# Four-limbed parcel-handling robot

## Who needs it and why
- Research teams studying doorstep delivery need a walking robot that can also handle the parcel.
- It walks on four limbs. It can also stand on two of them while the other two take hold of a carton and set it on a deck on its back.

## Volume and cost
- 2 robots a year.
- Parts and bought items: aim for under €40,000 a robot. Any tooling has to be paid for by these few robots.

## Targets
- **Parcel:** carton 195 × 140 × 120 mm, up to 1.5 kg, gripped up to 650 mm from the shoulder.
- **Deck:** at least 150 × 200 mm, at least 900 mm above the floor in the two-limbed stance, carrying 15 N.
- **Stance:** stands still on two limbs and withstands a 20 N sideways push at hip height.
- **Agility:** two limbs together push off with at least twice the robot's weight. Limbs give way when a foot lands hard.
- **Sensing:** knows when each standing foot touches the ground.
- **Mass:** 22 kg at most, with batteries.
- **Carrying:** has handles; any one bears 200 N.
- **Running time:** half an hour at a mean 250 W.

## Must fit
- Two of the lab's 14.8 V, 5 Ah battery packs, 142 × 34 × 49 mm, 480 g each.

## Safety and surroundings
- A button on the body and a radio signal both cut power to the limbs. The computer keeps running.
- Dry pavements and indoor floors.

## Maker
- A prototype firm with its own machining, welding, sheet-metal, woodworking and printing shops. Regular suppliers cover castings, forgings, extrusions, plastics and rubber moulding, gears, composites, heat treatment and circuit boards.

---

## What two standing limbs must bear

At the 22 kg limit with a 1.5 kg parcel, the two feet carry 23.5 × 9.81 = 231 N. Both arms reach to the same side, which I estimate moves the centre of mass 50 mm toward one foot. With the feet 533 mm apart, that foot takes about 60 %, or 138 N. With a 385 mm thigh at 75.5° and a 378 mm shin at 106° from level, the hips stand at 756 mm. The foot is then 378 × cos 106° = 104 mm sideways from the knee, so the knee needs 138 × 0.104 = 14 N m. At my estimated mass of 18.0 kg it needs about 11 N m.

Push-off sets the peak. Twice 22 kg on two limbs is 432 N; the heavier foot's 60 % is 259 N, or 27 N m at the knee. I size the drive for 7.8 N m lasting and 32 N m peak. That gives 32 / 0.104 = 308 N a foot, which becomes the load case for the structure.

A 20 N push at hip height on a 177 N robot needs 20 × 756 / 177 = 85 mm of support to each side. A ball foot alone can't give that.

## Choosing the limbs' layout

| Choice | Taken | Alternative | Why it loses |
|---|---|---|---|
| Limb positions | Four at 90° round the body | Two rows, as on a dog | Standing on one end pair leaves the body outside the feet; opposite limbs have it between them |
| Knee drive | At the hip | At the knee | About 0.76 kg at 385 mm costs the pitch drive 2.9 N m, over a third of its lasting torque |
| Transmission to the knee | Toothed belt | Push rod | A rod has dead points 180° apart; the knee turns ±145° |
| Reduction | One 10:1 planetary stage | 50:1 strain wave | Reflected rotor inertia is 25 times higher, so landings hit the teeth |
| Support width | Fold-out toes | Fixed wide feet | They would sweep 226 mm wide at every step |

## One drive, twelve times

Yaw, pitch and knee use the same 96 mm drive, 48 mm long. One set of programs and fixtures then serves 24 drives a year, which helps the cost aim.

The gears have 12, 48 and 108 teeth at module 0.8: 1 + 108/12 = 10. At the peak, each of three planets on a 24 mm radius carries 32 / (3 × 0.024) = 444 N, shared by its two meshes. On teeth 8 mm wide, the sun's flanks see 475 × √(222 × 1.25 / (8 × 9.6)) = 900 MPa, against about 1500 MPa for case-hardened steel. The motor is a bought frameless outer-rotor set.

| Axis | Needed | Drive gives |
|---|---|---|
| Knee, standing | 11–14 N m | 7.8 lasting, 32 peak |
| Pitch, standing | 138 × 0.096 = 13 N m | the same |
| Yaw, squeezing at full stretch | 30 N × 0.84 m = 25 N m | the same |
| Toe, standing | up to 2.5 N m | 1 lasting, 2.5 peak; a hard stop carries it |

Standing this low is therefore a short-time stance. With the knees 11° straighter, the knee's lever falls to 69 mm and its torque to about 7.4 N m at the estimated mass with a light parcel, only 5 % under the lasting torque and built on estimates, so it isn't shown to hold for good. At the 22 kg limit with a full parcel it would be 138 × 0.069 = 9.5 N m, again only for a short time. For long standing the knees must then straighten further, to a lever of 45 mm: 138 × 0.045 = 6.2 N m, a fifth below the lasting torque, since the 50 mm shift behind the 138 N is an estimate. That leaves less stroke for a push-off.

The yaw housing swings with the limb. A second bearing above it, 82 mm from the output bearing, takes the tilting load: 308 N × 107 mm / 82 mm = 400 N.

## Taking torque down the thigh

The pitch and knee drives face each other across the thigh. The knee belt has 5 mm pitch and runs on 30-tooth pulleys of 23.9 mm pitch radius, so 32 N m pulls 1340 N. The 15 teeth in mesh bear 1390 N: 4 % spare, with nothing for landing shocks. Before release, the knee drive's peak must be cut toward the push-off's 27 N m, which pulls 1130 N, or a stronger belt found. Pretension of 700 N a run keeps the slack side taut.

The pretension loads each pulley with 1400 N, so both are held on both sides of the belt. Two jack screws move the knee's fork ±1.2 mm and stay in place as its stop.

The shin tube runs 34 mm beside the thigh's middle, so the knee can fold past it. The tip brings the foot back into the thigh's plane.

## Feet that also grip

Each leg has two bent toe bars, reaching 113 mm to either side. A servo folds them. When they are down, the floor presses a spacer between them against the tip frame, and acetal bushes carry the weight.

A 40 mm rubber ball reaches the floor 1 mm before the toes and presses a switch. I expect it to close below about 25 N.

Each arm has one toe bar, with a rubber pad on its other side for gripping. With friction of 0.5, a 1.5 kg parcel slips below about 15 N of squeeze, so the arms must press with twice that, 30 N.

## Body, power and leads

Four aluminium box tubes, 38.1 × 19.05 × 2 mm, carry the limbs. At the inner bolt hole, 308 N × 235 mm on 1111 mm³ gives 65 MPa, even without help from the plates above and below. The hole's edge sees up to three times that, 195 MPa, under the 240 MPa yield; fatigue there must still be worked out.

The two packs in series give 29.6 V and 148 Wh. They feed an 80 A fuse, a protection board and a power board. Each drive has its own 30 A fuse and 2.1 mm² leads. These loop down through the hollow yaw journal, loose in a sleeve, so they bend a little instead of twisting. The bus lead has slack loops at hip and knee.

Computer, converter, sensors, switches, servos, bearings, carbon-fibre limb tubes and the warning label are bought.

## Pieces at two robots a year

Casting patterns and dies would be paid for by a few dozen parts at most, so metal pieces are cut from stock. Only the rubber needs moulds, and those are simple two-part ones. The ring gear needs a broach of its own.

| Pieces | Material | Process and what it asks |
|---|---|---|
| Drive housings, hip parts, thigh collars and cores, sockets, frames, struts, uprights | 6061-T6 | Milled; related bearing seats in one set-up where possible |
| Carriers, root and knee plates and covers | 7075-T6 | Milled from two sides; the knee plate also from one end, for its jack screws |
| Rotor shaft | 7075-T6 | Turned |
| Post collars, foot holders, toe ties, pad studs | 6061-T6 | Turned |
| Toe bars | 7075-T6 | Laser cut and bent at 32 mm inside radius, 6.4 thicknesses |
| Tip plates, gussets, pulley flanges | 5052-H32 | Laser cut |
| Sun and planets | 16MnCr5 | Hobbed, hardened, ground |
| Ring gear | 42CrMo4 | Turned, broached through |
| Pulleys | 6061-T6 | Turned from toothed bar |
| Body plates, deck, box walls | Phenolic laminate | Routed; rounded inside corners |
| Posts, handles, cross tubes | 6061-T6 | Sawn from tube |
| Board covers, stop box, servo hood | PA12 | Powder printed |
| Coolant plates | Polycarbonate | Routed from sheet |
| Toe bushes | Acetal | Turned |
| Drive boards | FR4 | Made and fitted by a circuit-board supplier |
| Ball feet, grip pads | Natural rubber | Moulded |

## Building and servicing it

1. Build the drives: stator, rotor, gear housing, carrier, cap, then the board from behind.
2. Bond the thigh collars, thread the belt and pin the cores.
3. Add knee and shin, then the two hip drives. Tension the belt and clamp the fork.
4. Join each limb to its yaw drive. Plug in that drive's leads before its cap goes on, then set the limb on its cross tube.
5. Add the middle plate. Tighten the upper bearing rings where they settle, then drill, ream and pin them.
6. Add tower, deck and packs, and connect the remaining leads.

The thigh cores come out for a belt change. A foot unscrews once its switch is unplugged.

## Check against the brief

- **Volume:** met; nothing needs production tooling beyond the rubber moulds and the ring gear's broach.
- **Cost:** not costed. The repeated drive, stock tubes and absence of castings serve it; the broach works against it. All parts must be priced against €40,000 before release, and the ring gear shaped with a stock cutter if the broach costs too much.
- **Parcel:** the pads meet the 195 mm carton. Grip reaches 385 + 340 = 725 mm against 650 mm: met, but with a full parcel only for short spells. Far out, the squeeze exceeds the yaw drive's lasting torque, so parcels are carried close in, with the pads within 7.8 / 30 = 0.26 m of the yaw axes. Setting the carton on the deck is to be tested.
- **Deck:** 176 × 232 mm at 1056 mm, against 150 × 200 mm at 900 mm: met. At this height a thigh swung up to 110° would brush it, so the controller ends the pitch at 108°. The 15 N load is to be tested.
- **Stance and side push:** the low stance is for short spells, and so is the straighter one, at 22 kg for certain and at 18.0 kg until a heat test shows otherwise. The push may reach 177 × 113 / 756 = 26 N, with the centre of mass over the line between the feet, but each degree of lean as the toe bars bend takes off 3 N. That bending must be worked out first. Both to be tested.
- **Push-off:** with 308 N on the heavier foot, the pair gives 308 / 0.6 = 513 N against 432 N: met by calculation, as long as the belt lets the knee use 27 N m.
- **Yielding limbs:** 10:1 serves this; to be tested.
- **Ground sensing:** a switch in every foot; closing force to be tested.
- **Mass:** 18.0 kg estimated, to be weighed. Growth of 2.5 kg would still fit.
- **Handles:** 200 N is 100 N a post; to be tested. That covers the estimated 18.0 kg; at 22 kg the robot would weigh 216 N and need both handles. Fingers have 27 mm below the tube, and the deck is 32 mm above it, for a hand to close round it. Before release, the room for a hand must be tried out, with longer uprights if it's tight, and each handle must pass a test at 2 × 216 = 432 N, as someone will still lift by one.
- **Running time:** 148 Wh against 125 Wh; to be tested.
- **Packs:** both fit, strapped between end lips 143 mm apart, in 38 mm of width and over 70 mm of height: met.
- **Stops:** button and radio open one contactor, and the computer, fed ahead of it, stays on: met.
- **Surroundings:** dry use only. Walking on four limbs, on pavement and indoors, is to be tested. The coolant channels stay empty, so long hard work is limited by heat.

There are no brakes, so a stopped robot sinks and drops its parcel. The instructions and a label beside the stop button therefore tell everyone to keep 2.5 m away while it stands, and to stop it by radio from there: toppling over a foot with its legs straight and an arm straight up, it reaches 275 + 783 + 783 = 1841 mm. The label faces one way only and is too small to read from 2.5 m, so the instructions also have the operator keep others off.

This hazard stays open: the buyer must say whether distance is enough, or all twelve drives need brakes, as the yaw drives squeeze the parcel. Two limits also await the buyer's answer. The rotor encoder repeats every 36° of the joint, so the robot starts lying on its belly with its limbs straight, unless each joint gets an encoder at its output. In the two-limbed stance, the arms must swing aside before the left leg turns far.

design.py (build123d, millimetres) builds the pieces and their assembly, and ends with product, the parts list, where each made piece names the folder of its shop programs. Its other words: bodies: what moves as one, the first standing still; joins: how the copies of a body hold; joints: a tree, each at 0 in the pose drawn; stops: copies that meet at the end of a range; couples: gears, screws, belts and cables; cables: drawn only; order: each copy with the way it comes from, and how far; show: about six seconds of the product at work; carries: the load of its use; yearly: how many are made in a year; spec: the ratings, loads, sizes and flows of such a product; drives: what moves each axis; tools: tool points with their payload; balances: it walks, flies, swims or balances; tolerances: datums, sizes and fits that matter, by piece. Part 1 of 3:

FILE: design.py
"""ALPHRED2: a four-limbed delivery robot with twelve backdrivable planetary drives, standing on two limbs with a parcel between the other two."""

from collections import defaultdict, namedtuple
from math import acos, atan2, cos, degrees, hypot, pi, radians, sin, tan

from build123d import *


# ---------------------------------------------------------------- skeleton and pose
YAW_RADIUS = 160  # body centre to each yaw axis
HIP_OFFSET = 115  # yaw axis to pitch axis
HIP_HALF = 70  # middle of the thigh to the back of a hip drive
THIGH = 385
ANKLE = 310  # knee to toe axis
SHIN = 378  # knee to the centre of the ball
BALL_D = 40
LEG_PITCH, LEG_KNEE = 75.5, 30.5  # a short-time stance, 11 N m at a knee; with the knees 11 degrees straighter the drives hold it for good
ARM_PITCH, ARM_KNEE = -49, -113
HIP_HEIGHT = THIGH * sin(radians(LEG_PITCH)) + SHIN * sin(radians(LEG_PITCH + LEG_KNEE)) + BALL_D / 2
LIMBS = (("right leg", 0, -7), ("far arm", 90, 85), ("left leg", 180, -7), ("near arm", 270, -95))  # name, bearing, yaw
YAW_RANGE, PITCH_RANGE, KNEE_RANGE, TOE_RANGE = 100, 108, 145, 82  # the controller's limits; at a pitch of 110 a raised thigh would brush the deck

# ---------------------------------------------------------------- threads and fits
PITCH = {2: 0.4, 2.5: 0.45, 3: 0.5, 4: 0.7, 5: 0.8, 12: 1.75}
CLEAR = {2: 2.4, 2.5: 2.9, 3: 3.4, 4: 4.5}
COUNTERBORE = {3: 6, 4: 7.5}
SLIP = 0.03  # comes off every spigot
LEAD_IN = 0.3
BOND = 0.1  # bond line
DOWEL, DOWEL_TIGHT, DOWEL_SLIP, DOWEL_SLOT = 3, 2.99, 3.02, 3.05

# Ball bearings: bore, outside, width; then the shoulder for the inner ring and the lip for the outer
B6700, B6703, B6705, B6707, B6801, B6807, B6001 = (10, 15, 4), (17, 23, 4), (25, 32, 4), (35, 44, 5), (12, 21, 5), (35, 47, 7), (12, 28, 8)
SHOULDER = {B6700: 11.5, B6703: 18.8, B6705: 27, B6707: 37.6, B6801: 14.5, B6807: 38}
LIP = {B6700: 13, B6703: 21, B6705: 30, B6707: 41, B6801: 17, B6807: 44, B6001: 24}
PRESS, RING_SLIP = 0.01, 0.02  # one ring of each bearing is pressed lightly and the other slides, so that it keeps its play and no press goes through its balls
JOURNAL, SEAT = {size: size[0] + PRESS for size in LIP}, {size: size[1] - PRESS for size in LIP}
SLIP_JOURNAL, SLIP_SEAT = {size: size[0] - RING_SLIP for size in LIP}, {size: size[1] + RING_SLIP for size in LIP}

# ---------------------------------------------------------------- drive: z from its back to its output, the flat toward +x
DRIVE_D, DRIVE_LENGTH = 96, 48
LUG_CIRCLE, LUG_D = 49, 8
LUG_ANGLES = (30, 90, 150, 210, 270, 330)
FLAT_WIDTH, FLAT_SCREW_Y, FLAT_DOWEL_Y = 67, 29.5, 19
FLAT_SCREW_Z = (8.5, 34)
CAVITY_D, REGISTER_D, REGISTER_DEPTH = 91, 93, 1.5  # the bore, and the register between two housings
REAR_TOP, GEAR_TOP, CAP_TOP, BOSS_TOP, BOSS_D = 16.5, 41, 43, 47.3, 56
BOSS_THREAD = 3.5  # six spare M2.5 mounting threads, blind so that the gear chamber stays shut
PLATE_ID, PLATE_Z, CHANNEL_Z, FLOOR_Z = 62, (1, 3), 5, 6.2
CHANNEL_R, FIN_R, FIN_WIDTH, DIVIDER = (32.5, 44.5), (35.25, 38.5, 41.75), 1, 12  # coolant channels behind the stator
PLATE_SCREW_R, PORT_R, PORT_ANGLE = 43.3, 38.5, 19
STATOR_ID, STATOR_OD, STATOR_Z, WINDING_R, WINDING_Z, SLOTS = 60, 81, (8, 16), (32, 39), (6.7, 17.3), 36
BELL_ID, BELL_OD, BELL_Z, MAGNETS = 81.8, 86.8, (7.2, 18.5), 42
FLANGE_D, FLANGE_Z, BELL_TOP, BELL_BORE, BELL_SCREW_R = 42, (19, 21), 24, 28, 17.5
BOARD_D, BOARD_Z, BOARD_SCREW_R, BOARD_SCREW_ANGLES = 56, (4.1, 5.7), 25, (35, 145, 233, 307)
RECESS_D, WEB_Z, COVER_D, COVER_Z = 57, (8.8, 10.6), 59, (-1.8, -0.2)
POWER_PLUG, BUS_PLUGS = (-21.5, -4.5), ((-6.8, 20.5), (6.8, 20.5))  # on the board's back
PHASE_PADS, SENSOR_PAD = ((-15.8, -13.3), (5.2, -14.5), (15.8, -13.3)), (-19, 7)
REAR_BEARING_Z, MID_BEARING_Z, OUT_BEARING_Z, END_PLAY = 10, 24.4, 41.2, 0.1
PARTITION_Z = (24.8, 26.6)
MODULE, SUN_TEETH, PLANET_TEETH, RING_TEETH, SHIFT, BACKLASH = 0.8, 12, 48, 108, 0.3, 0.05
GREASE = "3 g of NLGI 2 lithium EP gear grease"  # for each gearbox
RATIO = 1 + RING_TEETH // SUN_TEETH
PLANET_R = MODULE * (SUN_TEETH + PLANET_TEETH) / 2
PLANET_ANGLES = (0, 120, 240)
PLANET_BORE = B6705[1] - 2 * PRESS  # the outer ring turns with the load, so it is pressed harder
GEAR_Z, PLANET_BEARING_Z, RING_TIP_D, RING_OD = (30.7, 38.7), 32.7, 84.6, REGISTER_D + 0.08  # tight up to 95 C
RING_PIN_R, RING_PIN_ANGLE, RING_PIN_HOLE = 47, 18, 3.05  # a pin keys the ring gear
SUN_STEM, SUN_PRESS, SUN_Z, SHAFT_Z = 6, 6.035, (15, 29.4, 39), (8.3, 29.4)
SUN_RELIEF = 6.5, MID_BEARING_Z - 0.5  # the press fit ends short of the front journal, which it would swell
CARRIER_REAR_Z, CARRIER_FRONT_Z, POST_END, CARRIER_CORNER, CARRIER_SCREW_R = (28.8, 30.3), (39.1, 40.7), 31.7, 15, 31.5
POST_SOCKET = SLIP_JOURNAL[B6705] + 2 * SLIP  # three posts enter at once
PILOT_D, PILOT_HIGH, HUB_CIRCLE, HUB_ANGLES = 23, 1.8, 14.4, (30, 90, 150, 210, 270, 330)  # the output's face; six screws and a dowel

# ---------------------------------------------------------------- hip: z from the pitch axis
YAW_BACK = 17.5  # back of the yaw drive
YAW_HUB = YAW_BACK - DRIVE_LENGTH
CAP_FLANGE, CAP_ROOF, CAP_INSIDE, JOURNAL_BORE = 26.5, (47.5, 50), 89, 27
CAP_EDGE, CAP_SPIGOT = 1.5, 2  # the roof's chamfer; the spigot enters a rebate round the coolant plate
WINDOW, WINDOW_CORNER, WINDOW_Z, WINDOW_ANGLES = (18, 14), 4, 37, (60, 120, 180, 240, 300)
RING_D, RING_Z, RING_ARM = 58, (53, 60), 30  # the second yaw bearing, whose arm lies on the strut
RING_SCREWS, RING_DOWELS = ((-48, -9), (-48, 9)), ((-48, 0), (-82, 0))  # the dowels' holes are drilled and reamed at assembly
JOURNAL_TOP = RING_Z[0] + B6707[2] + 1.5
BRACKET_X, BRACKET_PLATE = (DRIVE_D / 2, HIP_OFFSET - DRIVE_D / 2), 6
BRACKET_FLOAT = 0.5  # slots let the knee drive stand where its pulley's bearings put it
PEDESTAL, PEDESTAL_SCREWS, PEDESTAL_DOWELS = (72, 38, 11), (28, 11), ((-28, 0), (28, 0))

# ---------------------------------------------------------------- thigh and knee: x along the link, z along the joints, toward the shin
TUBE_WIDE, TUBE_THICK, TUBE_WALL, TUBE_CORNER, TUBE_X = 54, 28, 1.5, 1.2, (78, 347)
SIDE_IN, SIDE_OUT, SIDE_BOSS = TUBE_THICK / 2, 18, 21.4
HUB_FACE, HUB_BEARING_Z = HIP_HALF - DRIVE_LENGTH, 13
ROOT_D, KNEE_D = 60, 58
# Each end of the tube: the collar's head and half width, the core's half width, then the rows of screws from the tube's end, the screws of a row and the dowels
End = namedtuple("End", "head half core rows screws dowels")
ROOT_END = End(24, 29, 14.5, (6, 18), (-11, 0, 11), (-5.5, 5.5))
KNEE_END = End(12, 32, 19, (6,), (-15, -5, 5, 15), (-10, 10))
TONGUE, COLLAR_LIP = 25, 3  # bonded inside the tube and on its narrow sides
BELT_LANE, LANE_CORNER, LANE_MOUTH = (19.5, TUBE_WIDE / 2), 2.6, 0.5  # as high as the tube's bore, so 1.7 clear of the belt where it runs on a flange
KNEE_SLIDE, JACK_X, JACK_WIDE, JACK_LENGTH = 1.2, (-24, -12), 6, 12  # two jack screws push the knee's fork this far each way to tension the belt
JACK_Y = KNEE_END.half - JACK_WIDE / 2
JACK_POSTS = [(sum(JACK_X) / 2, side * JACK_Y) for side in (-1, 1)]
# 32 N m pull 1340 N; 15 teeth in mesh bear 1390 N, and 700 N of pretension a run keep the return run taut
BELT_PITCH, PULLEY_TEETH, BELT_WIDTH, BELT_BACK, BELT_TOOTH = 5, 30, 21, 1.5, (2.5, 1.2)  # AT5
GROOVE, GROOVE_FLANK, GROOVE_RADII = (2.7, 1.1), 25, (0.4, 0.6)  # the AT5 groove: floor and depth, flank angle, root and tip radius
PULLEY_D = round(PULLEY_TEETH * BELT_PITCH / pi - 1.22, 2)
PULLEY_HALF, PULLEY_FLANGE, PULLEY_SEAT = 10.8, (50, 1.5), 7.5
PULLEY_BORE, PULLEY_WEB = 18, -6
AXLE_SCREW, AXLE_WASHER = (5, 10), (15, 1.2)  # at the knee it clamps the bearing's inner ring on the pulley's stub
STUB_END = 0.2 - SIDE_IN - B6001[2]

# ---------------------------------------------------------------- shin and tip: from the knee, on the same axes
SHIN_D, SHIN_OFFSET, SOCKET_D, SOCKET_DISC = 20, 34, 24, 38
LEAD_TIES, TIE_BAND = ((125, 290), (85, 200)), (3.6, 0.8)  # clips along the thigh, ties along the shin
SHIN_X, SOCKET_END, TIP_SOCKET = (16, 288), 42, (256, 290)
TIP_X, TIP_HALF, TIP_Z, TIP_PLATE = (263, 362), 17, (-17.5, 20), 2.5
SERVO_X, SERVO_HALF, HORN_D, HORN_FACE, HORN_CIRCLE = (273, 322), 13, 22, 21.5, 8
HORN_PILOT, HORN_HOLE, HORN_ANGLES, SERVO_SOCKET_X = 7.2, 2.2, range(0, 360, 45), 279
BUSH_SEAT, BUSH_PRESS, BUSH_PLAY, BUSH_FLANGE = 25, 0.08, 0.08, 27  # the horns run in bushes, which take the toes' load off the servo
TIP_BAYS = (SERVO_X[0] - 2, SERVO_X[1] + 2), (SERVO_X[1] + 10, TIP_X[1] - 14)
INPUT_MODULE, MODULE_SOCKET_Z, SWITCH_PLUG = (7, 20, 24), 6, (4, 4.4)
HOOD, HOOD_WALL = (35, 9), 1.5  # over the servo's plug, on the inner side of the right leg
SERVO_SCREWS = ((278, -9), (278, 9), (293, -9), (293, 9))
TIP_SCREWS = [(x, y) for x in (267, 328, 357.5) for y in (-12, 12)]
TIP_DOWELS = [(x, 0) for x, _ in TIP_SCREWS[:4:2]]
HOLDER_D, HOLDER_FLANGE, HOLDER_STUB, HOLDER_NOSE, NOSE_D, SWITCH_D = 42, 5, 15, 17, 20, 10
HOLDER_THREAD, HOLDER_BORE, HOLDER_RELIEF, SWITCH_LENGTH = 12, 7, (9.4, 3), 9  # the bore passes the switch's plug, 6 over its corners
SWITCH_TRAVEL, SPANNER_HOLE = 2, (2.5, 4)
BALL_SOCKET = HOLDER_FLANGE + HOLDER_NOSE + SWITCH_TRAVEL  # the rubber, of 55 Shore A, rests on the plunger
# The ball stands 1 mm proud of the toes: the switch makes under about 25 N, and in the stance it is 0.6 in while the toes bear half of the foot's load
TOE_THICK, TOE_WIDE, TOE_HUB, TOE_BEND, TOE_ANGLE, TOE_RADIUS, TOE_REACH, TOE_TIP = 5, 12, 26, 39, 42, 32, 86, 113  # bends of over six thicknesses for 7075-T6
TIE_D, TIE_THREAD, TIE_EAR = 7, 7.5, (13, 9)
TIES = (19, -TIP_HALF - TIE_D / 2), (29, -22.5)  # the floor presses the first against the frame, so the servo holds nothing in the stance
PAD_D, PAD_Z, PAD_CROWN, PAD_X = 29, (33, 62), 6, sum(TIP_BAYS[1]) / 2
STUD_D, STUD_TOP, STUD_FOOT, STUD_THREAD = 10, 51, (14, 4), 9.5

# ---------------------------------------------------------------- body: z from the pitch axes; the tower stands at 45 degrees to the limbs
CROSS, CROSS_X, CROSS_TOP = (38.1, 19.05, 2), (20, 205), -52  # 1.5 x 0.75 inch tube
CROSS_BOLT_R, STRUT_R, STRUT_WIDE = 32, 68, 15
CROSS_DOWELS = (50, 0), (110, 0)
SPACER, SPACER_HOLE = (7, 4.3, 17), 7.1  # keeps a screw from crushing the tube; one that stands proud is faced flush
PLATE, GUSSET, WALL = 3, 2, 2
ROUTER_R = 1.6  # the least inside corner of a routed plate
MID_Z, SHELF_Z, TOP_Z, DECK_Z = RING_Z[1], 113, 217, 297  # the deck leaves 32 over the handles, for a hand to close round them
TOWER_TURN, POSTS, STANDOFFS = 45, (62, 98), (46, 82)
POST_D, POST_WALL, COLLAR_D, COLLAR_LENGTH, COLLAR_BORE = 8, 1, 13, 22, 11
POST_Z = MID_Z + PLATE + COLLAR_LENGTH - COLLAR_BORE, TOP_Z - COLLAR_LENGTH + COLLAR_BORE
UPRIGHT, UPRIGHT_SEAT, DECK_SCREW = (17, 22), 19, 7
HANDLE_D, HANDLE_WALL, HANDLE_Z, HANDLE_SEAT = 18, 1.5, 256, 4
HANDLE_HALF = POSTS[0] - UPRIGHT[0] / 2 + HANDLE_SEAT - 0.2
SHELF, TOP, DECK = (120, 184), (156, 220), (176, 232)
BOX_HALF, TAB = (55, 55), 16  # to the middle of the computer's walls
BATTERY, BATTERY_Y, BATTERY_PAD, STRAP = (142, 34, 49), 75, 1.5, (16, 1)
BATTERY_STOP, STOP_TAB, SHELF_EAR = (20, 12), 10, (78, 24)  # a lip at each end of a pack
BATTERY_STOP_X = BATTERY[0] / 2 + 0.5 + PLATE / 2
COMPUTER, COMPUTER_SCREWS = (102, 102, 38), (45.2, 47.5)
POWER_JACK, USB_SOCKETS, PORT_WINDOW = (-12, 20), ((12, 14), (12, 26)), (76, (7, 33))  # on the computer's sides
BMS, BMS_AT = (70, 44, 14), (5, 82)
POWER_BOARD, POWER_SCREWS, SOCKET_PITCH, POWER_SOCKET_Z = (70, 70, 24), (28, 28), 8, (8, 18.4)
STOP_BOX, STOP_BOX_Y, STOP_BUTTON, STOP_SCREWS = (100, 30, 58), 121, (-6, 33), ((-42, 0), (42, 0))
STOP_FACE = 3.5  # the wall that takes the blow
WARNING, WARNING_AT = (36, 42, 0.3), (28, 27)  # the label on that wall, beside the button
ROCKER, ROCKER_Z = (19, 12.7, 11), 27  # the main switch, in the box's side
CONVERTER, CONVERTER_Y = (56, 28, 16), -82
BRANCH_FUSE, BLADE, BLADE_PITCH, BRANCH_FUSE_Y = (10.9, 3.8, 8.8), (2.8, 0.8, 7.5), 8.1, -26  # ISO 8820-3 mini blade fuse, on top of the power board
ADAPTER, IMU = (64, 40, 14), (36, 24, 12)
FUSE, FUSE_AT = (44, 20, 18), (-14, -80)
PLUG, PLUG_X = (14, 52, 24), 64
PARCEL, PARCEL_X, PARCEL_TURN, PARCEL_SEAM = (140, 120), 345, 30, 1.5
PARCEL_GRAMS = 300

ADD, CUT = Mode.ADD, Mode.SUBTRACT
UP = (Align.CENTER, Align.CENTER, Align.MIN)


# ================================================================ features
def polar(r, angle):
    return r * cos(radians(angle)), r * sin(radians(angle))


def around(r, angles):
    return [polar(r, a) for a in angles]


def corners(x, y):
    return [(x, y), (-x, y), (-x, -y), (x, -y)]


def disc(d, z0, z1, mode=ADD):
    """A cylinder between two heights, at each of the current places."""
    with Locations((0, 0, min(z0, z1))):
        Cylinder(d / 2, abs(z1 - z0), align=UP, mode=mode)


def slab(x, y, z, mode=ADD):
    """A box between pairs of coordinates."""
    with Locations((sum(x) / 2, sum(y) / 2, min(z))):
        Box(abs(x[1] - x[0]), abs(y[1] - y[0]), abs(z[1] - z[0]), align=UP, mode=mode)


def raise_(sketch, z0, z1, mode=ADD):
    extrude(Pos(0, 0, z0) * sketch, amount=z1 - z0, dir=(0, 0, 1), mode=mode)


def tapped(size, z, depth):
    """A blind thread from the face at z, upward if depth is positive, with its core hole beyond."""
    disc(size, z, z + depth, CUT)
    disc(size - PITCH[size], z, z + depth + 2 * PITCH[size] * (1 if depth > 0 else -1), CUT)


def reamed(d, z, depth):
    """A blind dowel hole from the face at z, upward if depth is positive, with its drilled hole beyond."""
    disc(d, z, z + depth, CUT)
    disc(DOWEL - 0.2, z, z + depth + (0.6 if depth > 0 else -0.6), CUT)


def countersunk(size, z, depth):
    """A clearance hole from the face at z, for an ISO 10642 head."""
    head, way = 2.24 * size, 1 if depth > 0 else -1
    disc(CLEAR[size], z, z + depth, CUT)
    with Locations(Location((0, 0, z), (0 if way > 0 else 180, 0, 0))):
        Cone(head / 2, CLEAR[size] / 2, (head - CLEAR[size]) / 2, align=UP, mode=CUT)


def slots(points, travel, wide, z0, z1, angle=0):
    """A slot at each of the points, in which a pin of that width has this travel."""
    with BuildSketch() as s:
        with Locations(*points):
            SlotCenterToCenter(travel, wide, rotation=angle)
    raise_(s.sketch, z0, z1, CUT)


def lead_in(part, *rims, size=LEAD_IN):
    """Chamfers the round edges given as (diameter, height)."""
    edges = [e for e in part.edges().filter_by(GeomType.CIRCLE) for d, z in rims
             if abs(2 * e.radius - d) < 0.004 and abs(e.arc_center.Z - z) < 0.004 and abs(e.normal().Z) > 0.999]
    chamfer(edges, size)


def turned(*points, mode=ADD):
    """Revolves the outline through (diameter, height) points about z."""
    with BuildSketch(Plane.XZ) as section:
        Polygon(*[(d / 2, z) for d, z in points], align=None)
    revolve(section.sketch, Axis.Z, mode=mode)


def round_corners(sketch, inside, outside):
    """Rounds the sharp corners of the sketch that is being built, with one radius for inside corners and one for outside ones."""
    for radius, hollow in ((inside, True), (outside, False)):
        found = []
        for face in sketch.sketch_local.faces():
            for v in face.vertices():
                at = Vector(v)
                ways = [e.tangent_at(0) if (e.position_at(0) - at).length < 1e-4 else -e.tangent_at(1) for e in face.edges()
                        if min((e.position_at(t) - at).length for t in (0, 1)) < 1e-4]
                if len(ways) == 2 and ways[0].dot(ways[1]) > -0.999 and face.is_inside(at + (ways[0] + ways[1]).normalized() * 0.05) != hollow:
                    found.append(v)
        if radius and found:
            fillet(found, radius)


def rounded_rectangle(x, y, radius):
    with BuildSketch() as s:
        with Locations((sum(x) / 2, sum(y) / 2)):
            RectangleRounded(abs(x[1] - x[0]), abs(y[1] - y[0]), radius)
    return s.sketch


def sector(r0, r1, a0, a1):
    """A ring's sector, as a face."""
    with BuildSketch() as s:
        with BuildLine():
            inner = CenterArc((0, 0), r0, a0, a1 - a0)
            outer = CenterArc((0, 0), r1, a0, a1 - a0)
            Line(inner @ 0, outer @ 0)
            Line(inner @ 1, outer @ 1)
        make_face()
    return s.sketch


def gear_points(teeth, shift, root_r, tip_r, thinner, first):
    """For each involute tooth, the points of its rising and of its falling flank."""
    pitch_r = MODULE * teeth / 2
    base_r = pitch_r * cos(radians(20))
    involute = lambda r: tan(acos(base_r / r)) - acos(base_r / r)
    half = lambda r: degrees((MODULE * (pi / 2 + 2 * shift * tan(radians(20))) - thinner) / (2 * pitch_r) + involute(pitch_r) - involute(max(r, base_r)))
    start = max(root_r, base_r) if base_r - root_r > 0.2 else root_r
    radii = ([root_r] if start > root_r else []) + [start, (start + tip_r) / 2, tip_r]
    return [([polar(r, a - half(r)) for r in radii], [polar(r, a + half(r)) for r in radii[::-1]]) for a in (first + 360 * k / teeth for k in range(teeth))]


def gear_outline(flanks):
    edges = []
    for (rise, fall), (after, _) in zip(flanks, flanks[1:] + flanks[:1]):
        edges += [Edge.make_three_point_arc(*rise[-3:]), Edge.make_line(rise[-1], fall[0]), Edge.make_three_point_arc(*fall[:3]), Edge.make_line(fall[-1], after[0])]
        if len(rise) > 3:
            edges += [Edge.make_line(*rise[:2]), Edge.make_line(*fall[-2:])]
    return Face(Wire(edges))


def spur(teeth, shift, first):
    r = MODULE * teeth / 2
    return gear_outline(gear_points(teeth, shift, r - MODULE * (1.25 - shift), r + MODULE * (1 + shift), BACKLASH, first))


def ring_teeth():
    """The ring gear's bore; at this many teeth a flank is straight within 0.03."""
    spaces = gear_points(RING_TEETH, -SHIFT, RING_TIP_D / 2, MODULE * (RING_TEETH / 2 + 1.25 - SHIFT), -BACKLASH, 0)
    return [q for rise, fall in spaces for q in (rise[0], rise[-1], fall[0], fall[-1])]


def drive_outline():
    with BuildSketch() as s:
        Circle(DRIVE_D / 2)
        with Locations((DRIVE_D / 2, 0)):
            Rectangle(12, DRIVE_D, mode=CUT)
            Rectangle(24, FLAT_WIDTH, align=(Align.MAX, Align.CENTER))
        with Locations(*around(LUG_CIRCLE, LUG_ANGLES[1:-1])):
            Circle(LUG_D / 2)
        round_corners(s, 6, 2)
    return s.sketch


def flat_holes(z, dowels=False):
    """The mounting holes in the drive's flat."""
    with Locations(Plane.YZ.offset(DRIVE_D / 2)):
        with Locations((-FLAT_SCREW_Y, z), (FLAT_SCREW_Y, z)):
            tapped(4, 0, -7.5)
        if dowels:
            with Locations((-FLAT_DOWEL_Y, z), (FLAT_DOWEL_Y, z)):
                reamed(DOWEL_TIGHT, 0, -3)


def output_face(z, way):
    """The drive's output interface: pilot recess, six M3 and a dowel, sunk from the face at z."""
    disc(PILOT_D, z, z + 2 * way, CUT)
    with Locations(*around(HUB_CIRCLE, HUB_ANGLES)):
        tapped(3, z, 6.3 * way)
    with Locations((HUB_CIRCLE, 0)):
        reamed(DOWEL_TIGHT, z, 4.5 * way)


def output_mate(face, seat, back):
    """What is bolted to an output at the height face: clearance holes, counterbores from back up to seat, and the dowel's hole."""
    with Locations(*around(HUB_CIRCLE, HUB_ANGLES)):
        disc(CLEAR[3], seat, face, CUT)
        disc(COUNTERBORE[3], back, seat, CUT)
    with Locations((HUB_CIRCLE, 0)):
        reamed(DOWEL_SLIP, face, -4.5)


# ================================================================ the drive
def make_rear_housing():
    with BuildSketch() as channel:
        Circle(CHANNEL_R[1])
        Circle(CHANNEL_R[0], mode=CUT)
        Rectangle(DRIVE_D, DIVIDER, align=(Align.MIN, Align.CENTER), mode=CUT)
        with Locations(*around(PLATE_SCREW_R, LUG_ANGLES)):
            Circle(2.4, mode=CUT)
        round_corners(channel, 0, 1.6)
        for angle in LUG_ANGLES[:-1]:
            for r in FIN_R:
                SlotArc(Edge.make_circle(r, start_angle=angle + 10, end_angle=angle + 50), FIN_WIDTH, mode=CUT)
    with BuildSketch() as bay:
        Circle(RECESS_D / 2 - 1)
        with Locations(*around(BOARD_SCREW_R + 0.5, BOARD_SCREW_ANGLES)):
            Circle(3, mode=CUT)
        round_corners(bay, 0, 2.2)
    with BuildSketch() as windows:
        Circle(26.5)
        Circle(10.5, mode=CUT)
        for angle in BOARD_SCREW_ANGLES:
            Rectangle(30, 6.5, rotation=angle, align=(Align.MIN, Align.CENTER), mode=CUT)
        round_corners(windows, 0, 3.2)
    with BuildPart() as p:
        raise_(drive_outline(), 0, REAR_TOP)
        disc(CAVITY_D, FLOOR_Z, REAR_TOP, CUT)
        disc(REGISTER_D, REAR_TOP - REGISTER_DEPTH, REAR_TOP, CUT)
        disc(PLATE_ID + 1, FLOOR_Z, STATOR_Z[0])  # stator shoulder and post
        disc(STATOR_ID - 2 * SLIP, FLOOR_Z, STATOR_Z[1])
        disc(RECESS_D - 2, WEB_Z[1], STATOR_Z[1], CUT)
        disc(B6700[1] + 4, WEB_Z[1], REAR_BEARING_Z + B6700[2])  # rear bearing boss
        disc(SEAT[B6700], REAR_BEARING_Z, REAR_TOP, CUT)
        disc(LIP[B6700], 0, REAR_TOP, CUT)
        turned((PLATE_ID, 0), (REGISTER_D, 0), (REGISTER_D, PLATE_Z[1]), (PLATE_ID, PLATE_Z[1]), mode=CUT)
        raise_(channel.sketch, PLATE_Z[1], CHANNEL_Z, CUT)
        disc(RECESS_D, 0, BOARD_Z[1], CUT)
        raise_(bay.sketch, BOARD_Z[1], WEB_Z[0], CUT)
        raise_(windows.sketch, WEB_Z[0], WEB_Z[1], CUT)
        with Locations(*around(LUG_CIRCLE, LUG_ANGLES)):
            disc(3, 0, REAR_TOP, CUT)
        with Locations(*around(BOARD_SCREW_R, BOARD_SCREW_ANGLES), *around(PLATE_SCREW_R, LUG_ANGLES)):
            disc(2, PLATE_Z[1], WEB_Z[1], CUT)
        flat_holes(FLAT_SCREW_Z[0], dowels=True)
        lead_in(p, (REGISTER_D, REAR_TOP), (REGISTER_D, 0), (SEAT[B6700], REAR_BEARING_Z + B6700[2]), (STATOR_ID - 2 * SLIP, STATOR_Z[1]))
    return p.part


def make_gear_housing():
    spigot_end, boss_top = REAR_TOP - REGISTER_DEPTH + 0.2, MID_BEARING_Z + B6703[2]
    with BuildPart() as p:
        raise_(drive_outline(), REAR_TOP, GEAR_TOP)
        disc(REGISTER_D - SLIP, spigot_end, REAR_TOP)
        disc(CAVITY_D - 0.6, spigot_end, PARTITION_Z[0], CUT)
        disc(CAVITY_D, PARTITION_Z[1], GEAR_TOP, CUT)
        disc(REGISTER_D, GEAR_Z[0], GEAR_TOP, CUT)
        disc(B6703[1] + 3.4, MID_BEARING_Z - 1, boss_top)
        disc(SEAT[B6703], MID_BEARING_Z, boss_top, CUT)
        disc(LIP[B6703], spigot_end, boss_top, CUT)
        lead_in(p, (REGISTER_D, GEAR_TOP), (REGISTER_D - SLIP, spigot_end), (SEAT[B6703], boss_top))
        with Locations(*around(LUG_CIRCLE, LUG_ANGLES)):
            disc(CLEAR[3], REAR_TOP, GEAR_TOP, CUT)
        with Locations(polar(RING_PIN_R, RING_PIN_ANGLE)):
            disc(RING_PIN_HOLE, GEAR_Z[0], GEAR_TOP, CUT)
        flat_holes(FLAT_SCREW_Z[1])
    return p.part


def make_output_cap():
    spigot_end = GEAR_Z[1] + END_PLAY
    with BuildPart() as p:
        raise_(drive_outline(), GEAR_TOP, CAP_TOP)
        disc(REGISTER_D - SLIP, spigot_end, GEAR_TOP)
        disc(CAVITY_D - 1, spigot_end, OUT_BEARING_Z, CUT)
        disc(BOSS_D, CAP_TOP, BOSS_TOP)
        disc(SLIP_SEAT[B6707], OUT_BEARING_Z, OUT_BEARING_Z + B6707[2] + END_PLAY, CUT)
        disc(LIP[B6707], GEAR_TOP, BOSS_TOP, CUT)
        with Locations(*around(LUG_CIRCLE, LUG_ANGLES)):
            countersunk(3, CAP_TOP, GEAR_TOP - CAP_TOP)
        with PolarLocations(BOSS_D / 2 - 3, 6):
            tapped(2.5, BOSS_TOP, -BOSS_THREAD)
        lead_in(p, (REGISTER_D - SLIP, spigot_end), (SLIP_SEAT[B6707], OUT_BEARING_Z), (BOSS_D, BOSS_TOP))
    return p.part


def carrier_outline():
    with BuildSketch() as s:
        RegularPolygon(PLANET_R + 2 * CARRIER_CORNER, 3)
        fillet(s.vertices(), CARRIER_CORNER)
    return s.sketch


def make_front_carrier():
    with BuildPart() as p:
        raise_(carrier_outline(), *CARRIER_FRONT_Z)
        disc(SHOULDER[B6707], CARRIER_FRONT_Z[1], OUT_BEARING_Z)
        disc(JOURNAL[B6707], OUT_BEARING_Z, DRIVE_LENGTH)
        with Locations(*around(PLANET_R, PLANET_ANGLES)):
            disc(SHOULDER[B6705], PLANET_BEARING_Z + B6705[2], CARRIER_FRONT_Z[0])
            disc(SLIP_JOURNAL[B6705], POST_END, CARRIER_FRONT_Z[0])
        with Locations(*around(PLANET_R - 3.5, PLANET_ANGLES)):
            disc(14, POST_END, CARRIER_FRONT_Z[0] - 0.6, CUT)
        with Locations(*around(CARRIER_SCREW_R, PLANET_ANGLES)):
            disc(3, POST_END, CARRIER_FRONT_Z[1], CUT)
        disc(18, CARRIER_FRONT_Z[0], DRIVE_LENGTH - 3.5, CUT)
        output_face(DRIVE_LENGTH, -1)
        lead_in(p, (JOURNAL[B6707], DRIVE_LENGTH), (PILOT_D, DRIVE_LENGTH), (SLIP_JOURNAL[B6705], POST_END))
    return p.part


def make_rear_carrier():
    bearing_top = MID_BEARING_Z + B6703[2]
    with BuildPart() as p:
        raise_(carrier_outline(), *CARRIER_REAR_Z)
        disc(SHOULDER[B6703], bearing_top, CARRIER_REAR_Z[0])
        disc(SLIP_JOURNAL[B6703], MID_BEARING_Z, bearing_top)
        disc(SLIP_SEAT[B6700], MID_BEARING_Z, bearing_top + END_PLAY, CUT)
        disc(LIP[B6700], MID_BEARING_Z, CARRIER_REAR_Z[1], CUT)
        with Locations(*around(PLANET_R, PLANET_ANGLES)):
            disc(SHOULDER[B6705] + 0.2, CARRIER_REAR_Z[1], PLANET_BEARING_Z - END_PLAY / 2)
            disc(POST_SOCKET, POST_END, PLANET_BEARING_Z, CUT)
        with Locations(*around(CARRIER_SCREW_R, PLANET_ANGLES)):
            countersunk(3, CARRIER_REAR_Z[0], POST_END - CARRIER_REAR_Z[0])
        lead_in(p, (SLIP_JOURNAL[B6703], MID_BEARING_Z), (SLIP_SEAT[B6700], MID_BEARING_Z))
    return p.part


def make_rotor_shaft():
    journal, slip, shoulder, c = JOURNAL[B6700], SLIP_JOURNAL[B6700], SHOULDER[B6700], LEAD_IN
    rear, pilot = REAR_BEARING_Z + B6700[2], FLANGE_Z[1] + 1.5
    with BuildPart() as p:
        turned((SUN_STEM, SHAFT_Z[0]), (slip - 2 * c, SHAFT_Z[0]), (slip, SHAFT_Z[0] + c), (slip, rear), (shoulder, rear), (shoulder, FLANGE_Z[0]),
               (FLANGE_D, FLANGE_Z[0]), (FLANGE_D, FLANGE_Z[1]), (BELL_BORE - SLIP, FLANGE_Z[1]), (BELL_BORE - SLIP, pilot - c), (BELL_BORE - SLIP - 2 * c, pilot),
               (shoulder, pilot), (shoulder, MID_BEARING_Z), (journal, MID_BEARING_Z), (journal, SHAFT_Z[1] - c), (journal - 2 * c, SHAFT_Z[1]), (SUN_STEM, SHAFT_Z[1]))
        disc(*SUN_RELIEF, SHAFT_Z[1], CUT)
        with PolarLocations(BELL_SCREW_R, 4, 45):
            disc(CLEAR[3], *FLANGE_Z, CUT)
    return p.part


def make_sun_gear():
    with BuildPart() as p:
        raise_(spur(SUN_TEETH, SHIFT, 180 / SUN_TEETH), *SUN_Z[1:])
        disc(SUN_PRESS, *SUN_Z[:2])  # pressed into the rotor shaft with retaining compound
        lead_in(p, (SUN_PRESS, SUN_Z[0]), size=0.5)
    return p.part


def make_planet_gear():
    with BuildPart() as p:
        raise_(spur(PLANET_TEETH, -SHIFT, 0), *GEAR_Z)
        disc(PLANET_BORE, GEAR_Z[0], PLANET_BEARING_Z + B6705[2], CUT)
        disc(LIP[B6705], *GEAR_Z, CUT)
        lead_in(p, (PLANET_BORE, GEAR_Z[0]))
    return p.part


def make_ring_gear():
    with BuildPart() as p:
        disc(RING_OD, *GEAR_Z)  # pressed into the gear housing
        lead_in(p, (RING_OD, GEAR_Z[0]))
        raise_(Face(Wire.make_polygon(ring_teeth())), *GEAR_Z, CUT)
        with Locations(polar(RING_PIN_R, RING_PIN_ANGLE)):
            disc(RING_PIN_HOLE, *GEAR_Z, CUT)
    return p.part


def make_stator():
    with BuildPart() as p:
        disc(STATOR_OD, *STATOR_Z)
        disc(STATOR_ID, *STATOR_Z, CUT)
        with PolarLocations(0, SLOTS, 180 / SLOTS):
            slab((WINDING_R[0], STATOR_OD), (-0.4, 0.4), STATOR_Z, CUT)
        with PolarLocations(0, SLOTS):
            slab(WINDING_R, (-2.2, 2.2), WINDING_Z)
    return p.part


def make_thermal_filler():
    with BuildPart() as p:
        disc(2 * WINDING_R[1], FLOOR_Z, WINDING_Z[0])
        disc(2 * WINDING_R[0], FLOOR_Z, WINDING_Z[0], CUT)
    return p.part


def make_rotor_bell():
    with BuildSketch() as openings:
        for k in range(4):
            add(sector(FLANGE_D / 2 + 1, BELL_ID / 2 + 0.8, 90 * k + 13, 90 * k + 77))
    with BuildPart() as p:
        turned((BELL_ID + 2.4, BELL_Z[0]), (BELL_OD, BELL_Z[0]), (BELL_OD, BELL_Z[1] + 1.5), (FLANGE_D, BELL_TOP), (BELL_BORE, BELL_TOP), (BELL_BORE, FLANGE_Z[1]),
               (FLANGE_D + 1, FLANGE_Z[1]), (BELL_ID + 2.4, BELL_Z[1]))
        raise_(openings.sketch, BELL_Z[1] - 1, BELL_TOP, CUT)
        with PolarLocations(0, MAGNETS):
            slab((BELL_ID / 2, BELL_ID / 2 + 1.6), (-2.4, 2.4), STATOR_Z)
        with PolarLocations(BELL_SCREW_R, 4, 45):
            disc(3, FLANGE_Z[1], BELL_TOP, CUT)
    return p.part


def make_encoder_magnet():
    with BuildPart() as p:
        disc(SUN_STEM - 0.04, SHAFT_Z[0], SHAFT_Z[0] + 2.5)
    return p.part


def make_drive_board():
    with BuildPart() as p:
        disc(BOARD_D, 0, BOARD_Z[1] - BOARD_Z[0])
        with Locations(*around(BOARD_SCREW_R, BOARD_SCREW_ANGLES)):
            disc(2.2, 0, 2, CUT)
        with Locations(*PHASE_PADS):
            disc(2.1, 0, 2, CUT)
    return p.part


def make_board_cover():
    with BuildPart() as p:
        disc(COVER_D, *COVER_Z)
        turned((RECESS_D - 2.8, COVER_Z[1]), (RECESS_D - 0.6, COVER_Z[1]), (RECESS_D - 0.6, 1), (RECESS_D - 2.8, 1))
        with Locations(*around(BOARD_SCREW_R, BOARD_SCREW_ANGLES)):
            disc(5, COVER_Z[1], BOARD_Z[0])
            countersunk(2, COVER_Z[0], BOARD_Z[0] - COVER_Z[0])
        with Locations(POWER_PLUG):
            slab((-3.3, 3.3), (-5.8, 5.8), (COVER_Z[0], 2), CUT)
        slab((BUS_PLUGS[0][0] - 6.8, BUS_PLUGS[1][0] + 6.8), (BUS_PLUGS[0][1] - 3.6, BUS_PLUGS[0][1] + 2.5), (COVER_Z[0], 2), CUT)
    return p.part


def make_coolant_plate():
    with BuildPart() as p:
        disc(CAVITY_D - 0.4, *PLATE_Z)
        disc(REGISTER_D - 0.4, CAP_SPIGOT + 0.2, PLATE_Z[1])
        disc(PLATE_ID + 0.4, *PLATE_Z, CUT)
        with Locations(*around(PLATE_SCREW_R, LUG_ANGLES)):
            disc(CLEAR[2], *PLATE_Z, CUT)
        with Locations(*around(PORT_R, (-PORT_ANGLE, PORT_ANGLE))):
            disc(5, *PLATE_Z, CUT)
    return p.part


def make_coolant_elbow():
    with BuildPart() as p:
        disc(5, 0, 2.5)
        with BuildSketch():
            RegularPolygon(5.5, 6, major_radius=False)
        extrude(amount=-4)
        disc(11, -4, -11)
        with Locations((0, 0, -11)):
            Sphere(6.5)
            with Locations(Plane.YZ):
                disc(13, 0, 19)
                disc(9, 19, 22)
                disc(13, 22, 24)
                disc(6, 4, 24, CUT)
                disc(3, -1.5, 4, CUT)
        disc(3, -11, 2.5, CUT)
    return p.part


def make_ring(size, outer):
    bore, outside, width = size
    split = bore + 0.32 * (outside - bore)
    rim, land, race, play = (outside, split + 0.4, split - 0.7, 0.03) if outer else (bore, split, split - 0.8, 0)
    low, high = 0.3 * width + play, 0.7 * width - play
    with BuildPart() as p:
        turned((rim, 0), (land, 0), (land, low), (race, low), (race, high), (land, high), (land, width), (rim, width))
    return p.part


# ================================================================ the hip
def make_pedestal():
    length, width, foot = PEDESTAL
    with BuildPart() as p:
        raise_(rounded_rectangle((-length / 2, length / 2), (-width / 2, width / 2), 3), CROSS_TOP, CROSS_TOP + foot)
        disc(B6707[0] + 1, CROSS_TOP, YAW_HUB)
        disc(PILOT_D - SLIP, YAW_HUB, YAW_HUB + PILOT_HIGH)
        disc(18, CROSS_TOP, YAW_HUB + 2, CUT)
        output_mate(YAW_HUB, YAW_HUB - 14.5, CROSS_TOP)
        with Locations(*corners(*PEDESTAL_SCREWS)):
            disc(4, CROSS_TOP, CROSS_TOP + foot, CUT)
        with Locations(*PEDESTAL_DOWELS):
            disc(DOWEL_TIGHT, CROSS_TOP, CROSS_TOP + foot, CUT)
        lead_in(p, (PILOT_D - SLIP, YAW_HUB + PILOT_HIGH))
    return p.part


def make_yaw_cap():
    outside, spigot_end = DRIVE_D - 0.6, YAW_BACK - CAP_SPIGOT
    with BuildPart() as p:
        raise_(drive_outline(), YAW_BACK, CAP_FLANGE)
        disc(outside, CAP_FLANGE, CAP_ROOF[1])
        lead_in(p, (outside, CAP_ROOF[1]), size=CAP_EDGE)
        disc(REGISTER_D - SLIP, spigot_end, YAW_BACK)
        disc(CAP_INSIDE, spigot_end, CAP_ROOF[0], CUT)
        disc(CAVITY_D, spigot_end, YAW_BACK + 1.5, CUT)  # room for the coolant plate's screws
        disc(SHOULDER[B6707], CAP_ROOF[1], RING_Z[0])
        disc(JOURNAL[B6707], RING_Z[0], JOURNAL_TOP)
        disc(JOURNAL_BORE, CAP_ROOF[0], JOURNAL_TOP, CUT)
        lead_in(p, (JOURNAL[B6707], JOURNAL_TOP), (JOURNAL_BORE, JOURNAL_TOP), (JOURNAL_BORE, CAP_ROOF[0]), (REGISTER_D - SLIP, spigot_end))
        with Locations(*around(LUG_CIRCLE, LUG_ANGLES)):
            disc(CLEAR[3], YAW_BACK, CAP_FLANGE, CUT)
            disc(6.5, CAP_FLANGE, CAP_ROOF[1], CUT)
        with BuildSketch(*[Plane((*polar(DRIVE_D / 2 + 1, a), WINDOW_Z), x_dir=polar(1, a + 90), z_dir=polar(1, a)) for a in WINDOW_ANGLES]):
            RectangleRounded(*WINDOW, WINDOW_CORNER)
        extrude(amount=-8, mode=CUT)
    return p.part


def make_cable_bush():
    with BuildPart() as p:
        disc(JOURNAL_BORE + 0.05, CAP_ROOF[0], JOURNAL_TOP)
        disc(JOURNAL_BORE - 3, CAP_ROOF[0], JOURNAL_TOP, CUT)
        fillet(p.edges().filter_by(GeomType.CIRCLE).sort_by(SortBy.RADIUS)[:2], 1)
    return p.part


def make_bearing_ring():
    strut, half, wide_end = STRUT_R - YAW_RADIUS, RING_ARM / 2, RING_SCREWS[0][0] - 6
    end = strut - STRUT_WIDE / 2
    with BuildSketch() as s:
        Circle(RING_D / 2)
        Polygon((0, half), (wide_end, half), (end, 6), (end, -6), (wide_end, -half), (0, -half), align=None)
        round_corners(s, 8, 4)
    with BuildPart() as p:
        raise_(s.sketch, *RING_Z)
        disc(SLIP_SEAT[B6707], RING_Z[0], RING_Z[0] + B6707[2] + 0.5, CUT)  # the outer ring floats along the axis
        disc(LIP[B6707], *RING_Z, CUT)
        with Locations(*RING_SCREWS):
            disc(4, *RING_Z, CUT)
        with Locations(*RING_DOWELS):
            disc(DOWEL_TIGHT, *RING_Z, CUT)
        with Locations((strut, 0)):
            disc(CLEAR[4], *RING_Z, CUT)
        lead_in(p, (SLIP_SEAT[B6707], RING_Z[0]))
    return p.part


YAW_SCREWS = [(y, YAW_BACK - z) for y in (-FLAT_SCREW_Y, FLAT_SCREW_Y) for z in FLAT_SCREW_Z]
PITCH_SCREWS = [q for z in FLAT_SCREW_Z for q in corners(HIP_HALF - z, FLAT_SCREW_Y)]
BRACKET_DOWEL_X, BRACKET_DOWEL_Y, DOWEL_SLOT_DEPTH = HIP_HALF - FLAT_SCREW_Z[0], YAW_BACK - FLAT_SCREW_Z[0], 6


def make_hip_bracket():
    """x across the limb, y up, z outward from the yaw axis."""
    near, far = BRACKET_X
    with BuildPart() as p:
        raise_(rounded_rectangle((-HIP_HALF, HIP_HALF), (-FLAT_WIDTH / 2 - 1, FLAT_WIDTH / 2 + 1), 4), far - BRACKET_PLATE, far)
        raise_(rounded_rectangle((-FLAT_WIDTH / 2 - 2, FLAT_WIDTH / 2 + 2), (YAW_BACK - CAP_TOP + 1, YAW_BACK), 4), near, far)
        raise_(rounded_rectangle((-22, 22), (-18, 4), 6), near, far, CUT)
        for side in (-1, 1):
            raise_(rounded_rectangle((side * 42, side * 63), (-14, 14), 6), near, far, CUT)
        with Locations(*YAW_SCREWS):
            disc(CLEAR[4], near, far, CUT)
            disc(COUNTERBORE[4], near + BRACKET_PLATE, far, CUT)
        slots(PITCH_SCREWS, 2 * BRACKET_FLOAT, CLEAR[4], near, far)
        # A round hole and a slot for the yaw drive's dowels, and for the pitch drive's on either side
        with Locations((-FLAT_DOWEL_Y, BRACKET_DOWEL_Y), (-BRACKET_DOWEL_X, FLAT_DOWEL_Y), (BRACKET_DOWEL_X, FLAT_DOWEL_Y)):
            disc(DOWEL_SLIP, near, far, CUT)
        lead_in(p, (DOWEL_SLIP, near), (DOWEL_SLIP, far))
        slots([(FLAT_DOWEL_Y, BRACKET_DOWEL_Y)], 2 * BRACKET_FLOAT, DOWEL_SLOT, near, near + DOWEL_SLOT_DEPTH)
        slots([(-BRACKET_DOWEL_X, -FLAT_DOWEL_Y), (BRACKET_DOWEL_X, -FLAT_DOWEL_Y)], 2 * BRACKET_FLOAT, DOWEL_SLOT, near, far, 90)
    return p.part


# ================================================================ the thigh
def end_holes(end, at=0, toward=-1):
    """The places of screws and of dowels at a tube's end, which lies at x = at and opens that way."""
    return [(at + toward * x, y) for x in end.rows for y in end.screws], [(at + toward * end.rows[0], y) for y in end.dowels]


def side_plate(end, way):
    """A plate round a joint that reaches over the collar at that end of the tube, on the side way, with its screw and dowel holes."""
    if end is ROOT_END:
        r, toward, at, edge, shoulder = ROOT_D / 2, -1, TUBE_X[0], TUBE_X[0], TUBE_X[0] - end.head
    else:
        r, toward, at, edge, shoulder = KNEE_D / 2, 1, TUBE_X[1] - THIGH, TUBE_X[1] - THIGH + KNEE_SLIDE, 0
    touch = polar(r, degrees(atan2(end.half, shoulder) - toward * acos(r / hypot(shoulder, end.half))))
    with BuildSketch() as s:
        with BuildLine():
            Polyline(touch, (shoulder, end.half), (edge, end.half), (edge, -end.half), (shoulder, -end.half), (touch[0], -touch[1]))
            ThreePointArc(touch, (toward * r, 0), (touch[0], -touch[1]))
        make_face()
        round_corners(s, 0, 1.5)
    z, (screws, dowels) = sorted((way * SIDE_IN, way * SIDE_OUT)), end_holes(end, at, toward)
    raise_(s.sketch, *z)
    with Locations(*screws):
        disc(CLEAR[3], *z, CUT)
    with Locations(*dowels):
        disc(DOWEL_SLIP, *z, CUT)


def side_bearing(p, size, way):
    """The seat of a pulley's bearing. The one on its hub slides into the plate, the one on its stub is pressed in."""
    seat, start = (SLIP_SEAT[size], HUB_BEARING_Z) if size == B6807 else (SEAT[size], SIDE_IN)
    disc(seat, way * SIDE_IN, way * (start + size[2] + END_PLAY), CUT)
    disc(LIP[size], way * SIDE_IN, way * (HUB_FACE + 2), CUT)
    lead_in(p, (seat, way * SIDE_IN))

def make_root_plate():
    with BuildPart() as p:
        side_plate(ROOT_END, 1)
        disc(B6707[0] + 5, SIDE_OUT, HUB_FACE)
        disc(PILOT_D - SLIP, HUB_FACE, HUB_FACE + PILOT_HIGH)
        output_mate(HUB_FACE, HUB_FACE - 4.5, SIDE_IN)
        side_bearing(p, B6801, 1)
        lead_in(p, (PILOT_D - SLIP, HUB_FACE + PILOT_HIGH))
    return p.part


def make_root_cover():
    with BuildPart() as p:
        side_plate(ROOT_END, -1)
        disc(B6807[1] + 6, -SIDE_OUT, -SIDE_BOSS)
        side_bearing(p, B6807, -1)
    return p.part


def make_knee_plate():
    """Its two posts close the fork's sides and carry the jack screws."""
    with BuildPart() as p:
        side_plate(KNEE_END, 1)
        disc(B6807[1] + 6, SIDE_OUT, SIDE_BOSS)
        side_bearing(p, B6807, 1)
        for _, y in JACK_POSTS:
            slab(JACK_X, (y - JACK_WIDE / 2, y + JACK_WIDE / 2), (-SIDE_IN, SIDE_IN))
        with Locations(*JACK_POSTS):
            tapped(3, -SIDE_IN, 7.5)
        with Locations(Plane.YZ), Locations((-JACK_Y, 0), (JACK_Y, 0)):
            disc(3, *JACK_X, CUT)
    return p.part


def make_knee_cover():
    with BuildPart() as p:
        side_plate(KNEE_END, -1)
        disc(B6001[1] + 8, -SIDE_OUT, -SIDE_IN - B6001[2] - 1.5)
        side_bearing(p, B6001, -1)
        with Locations(*JACK_POSTS):
            disc(CLEAR[3], -SIDE_OUT, -SIDE_IN, CUT)
    return p.part


def collar_blank(end):
    """x into the tube from its end. The head stops on the tube's end; two tongues between the belt's lanes and two lips outside the tube centre the collar while the bond sets."""
    (near, far), bore = BELT_LANE, TUBE_THICK / 2 - TUBE_WALL
    with BuildSketch(Plane.YZ) as head:
        RectangleRounded(2 * end.half, TUBE_THICK, 1)
        Rectangle(near + far, 2 * PULLEY_HALF, mode=CUT)
        with GridLocations(near + far, 0, 2, 1):
            RectangleRounded(far - near, 2 * bore, LANE_CORNER, mode=CUT)
    block = extrude(head.sketch, amount=-end.head)
    chamfer(block.faces().sort_by(Axis.X)[0].inner_wires()[0].edges(), LANE_MOUTH)
    with BuildSketch(Plane.YZ) as tongues:
        Rectangle(2 * near, 2 * (bore - BOND))
        Rectangle(TUBE_WIDE, 2 * PULLEY_HALF, mode=CUT)
    extrude(tongues.sketch, amount=TONGUE)
    with BuildSketch(Plane.YZ) as lips:
        RectangleRounded(2 * end.half, TUBE_THICK, 1)
        Rectangle(TUBE_WIDE + 2 * BOND, TUBE_THICK, mode=CUT)
    extrude(lips.sketch, amount=COLLAR_LIP)


def make_root_collar():
    screws, dowels = end_holes(ROOT_END)
    with BuildPart() as p:
        collar_blank(ROOT_END)
        with Locations(*screws):
            disc(CLEAR[3], -SIDE_IN, SIDE_IN, CUT)
        with Locations(*dowels):
            disc(DOWEL_SLIP, -SIDE_IN, SIDE_IN, CUT)
    return p.part


def make_knee_collar():
    screws, dowels = end_holes(KNEE_END)
    with BuildPart() as p:
        collar_blank(KNEE_END)
        slots(screws, 2 * KNEE_SLIDE, CLEAR[3], -SIDE_IN, SIDE_IN)
        slots(dowels, 2 * KNEE_SLIDE, DOWEL_SLOT, -SIDE_IN, SIDE_IN)
    return p.part


def core(end):
    """The block in a collar, between the belt's runs; it comes out to change the belt."""
    (screws, dowels), half = end_holes(end), PULLEY_HALF - SLIP
    with BuildPart() as p:
        raise_(rounded_rectangle((-end.head, 0), (-end.core, end.core), 1), -half, half)
        with Locations(*screws):
            tapped(3, half, -7)
            tapped(3, -half, 7)
        with Locations(*dowels):
            disc(DOWEL_TIGHT, -half, half, CUT)
    return p.part


def make_root_core():
    return core(ROOT_END)


def make_knee_core():
    return core(KNEE_END)


def make_thigh_tube():
    with BuildPart() as p:
        with BuildSketch(Plane.YZ.offset(TUBE_X[0])):
            RectangleRounded(TUBE_WIDE, TUBE_THICK, TUBE_WALL + TUBE_CORNER)
            RectangleRounded(TUBE_WIDE - 2 * TUBE_WALL, TUBE_THICK - 2 * TUBE_WALL, TUBE_CORNER, mode=CUT)
        extrude(amount=TUBE_X[1] - TUBE_X[0])
    return p.part


def pulley_teeth():
    """The section of AT5 toothed bar."""
    (floor, depth), (root, tip) = GROOVE, GROOVE_RADII
    mouth = floor / 2 + 2 * depth * tan(radians(GROOVE_FLANK))
    with BuildSketch() as s:
        Circle(PULLEY_D / 2)
        with PolarLocations(PULLEY_D / 2 - depth, PULLEY_TEETH):
            Polygon((0, -floor / 2), (2 * depth, -mouth), (2 * depth, mouth), (0, floor / 2), align=None, mode=CUT)
        fillet([v for v in s.vertices() if hypot(v.X, v.Y) > (PULLEY_D - depth) / 2], tip)
        fillet([v for v in s.vertices() if hypot(v.X, v.Y) < (PULLEY_D - depth) / 2], root)
    return s.sketch


def pulley_blank():
    """The pulley as turned."""
    pilot_end, c = HUB_FACE + PILOT_HIGH, LEAD_IN
    stub, hub, pilot = SLIP_JOURNAL[B6001], JOURNAL[B6807], PILOT_D - SLIP
    with BuildPart() as p:
        raise_(pulley_teeth(), -PULLEY_HALF, PULLEY_HALF)
        turned((0, STUB_END), (stub - 2 * c, STUB_END), (stub, STUB_END + c), (stub, -SIDE_IN), (SHOULDER[B6801], -SIDE_IN), (SHOULDER[B6801], -PULLEY_HALF), (0, -PULLEY_HALF))
        turned((0, PULLEY_HALF), (SHOULDER[B6807], PULLEY_HALF), (SHOULDER[B6807], HUB_BEARING_Z), (hub, HUB_BEARING_Z), (hub, HUB_FACE - c), (hub - 2 * c, HUB_FACE),
               (pilot, HUB_FACE), (pilot, pilot_end - c), (pilot - 2 * c, pilot_end), (0, pilot_end))
        disc(AXLE_SCREW[0], STUB_END, PULLEY_WEB, CUT)
        disc(PULLEY_BORE, PULLEY_WEB, pilot_end, CUT)
    return p.part


def make_pulley():
    with BuildPart() as p:
        add(pulley_blank())
        output_mate(HUB_FACE, PULLEY_SEAT, -PULLEY_HALF)
    return p.part


def make_pulley_flange():
    outside, thick = PULLEY_FLANGE
    with BuildPart() as p:
        disc(outside, PULLEY_HALF, PULLEY_HALF + thick)
        disc(SHOULDER[B6807] + 2 * BOND, PULLEY_HALF, PULLEY_HALF + thick, CUT)
    return p.part


def make_belt():
    r, (top, high) = PULLEY_D / 2 + 0.01, BELT_TOOTH
    foot = top / 2 + high * tan(radians(GROOVE_FLANK))
    with BuildSketch() as s:
        with Locations((THIGH / 2, 0)):
            SlotCenterToCenter(THIGH, 2 * (r + BELT_BACK))
            SlotCenterToCenter(THIGH, 2 * r, mode=CUT)
        for side in (-1, 1):  # teeth on the free runs only
            with Locations(*[Location((x, side * r), 90 - 90 * side) for x in range(6 * BELT_PITCH, THIGH - 5 * BELT_PITCH, BELT_PITCH)]):
                Polygon((-foot, 0), (-top / 2, -high), (top / 2, -high), (foot, 0), align=None)
    with BuildPart() as p:
        raise_(s.sketch, -BELT_WIDTH / 2, BELT_WIDTH / 2)
    return p.part


# ================================================================ shin and tip
def make_shin_socket():
    top, neck = SHIN_OFFSET + SOCKET_D / 2 + 0.5, SOCKET_DISC / 2 + 3
    with BuildSketch() as s:
        Circle(SOCKET_DISC / 2)
        Rectangle(neck, SOCKET_D + 1, align=(Align.MIN, Align.CENTER))
        round_corners(s, 5.5, 0)
    with BuildPart() as p:
        raise_(s.sketch, HUB_FACE, top)
        with Locations(Location((0, 0, 0), (0, 0, 180))):
            output_face(HUB_FACE, 1)
        disc(16, HUB_FACE, top, CUT)
        lead_in(p, (PILOT_D, HUB_FACE))
        with Locations(Plane((0, 0, SHIN_OFFSET), x_dir=(0, 1, 0), z_dir=(1, 0, 0))):
            disc(SOCKET_D - 0.4, neck, SOCKET_END)
            disc(SHIN_D + 2 * BOND, SHIN_X[0], SOCKET_END, CUT)
    return p.part


def make_shin_tube():
    with BuildPart() as p:
        with BuildSketch(Plane.YZ.offset(SHIN_X[0])):
            with Locations((0, SHIN_OFFSET)):
                Circle(SHIN_D / 2)
                Circle(SHIN_D / 2 - TUBE_WALL, mode=CUT)
        extrude(amount=SHIN_X[1] - SHIN_X[0])
    return p.part


def make_lead_clip():
    """z along the thigh, y out from its face."""
    with BuildPart() as p:
        with BuildSketch():
            Rectangle(12, 0.5, align=(Align.CENTER, Align.MIN))
            Rectangle(5, 4.5, align=(Align.CENTER, Align.MIN))
            with Locations((0, 2)):
                Circle(1.5, mode=CUT)
                Rectangle(2.2, 3, align=(Align.CENTER, Align.MIN), mode=CUT)
        extrude(amount=5, both=True)
    return p.part


def make_shin_tie():
    """z along the shin; the lead lies under the tie's peak, on the side +y."""
    (wide, thick), (x, y), top = TIE_BAND, polar(SHIN_D / 2, 42), SHIN_D / 2 + 3.9
    with BuildSketch() as inside:
        Circle(SHIN_D / 2)
        Polygon((-x, y), (x, y), (1.4, top), (-1.4, top), align=None)
    with BuildPart() as p:
        raise_(offset(inside.sketch, thick, mode=Mode.PRIVATE), -wide / 2, wide / 2)
        raise_(inside.sketch, -wide, wide, CUT)
    return p.part
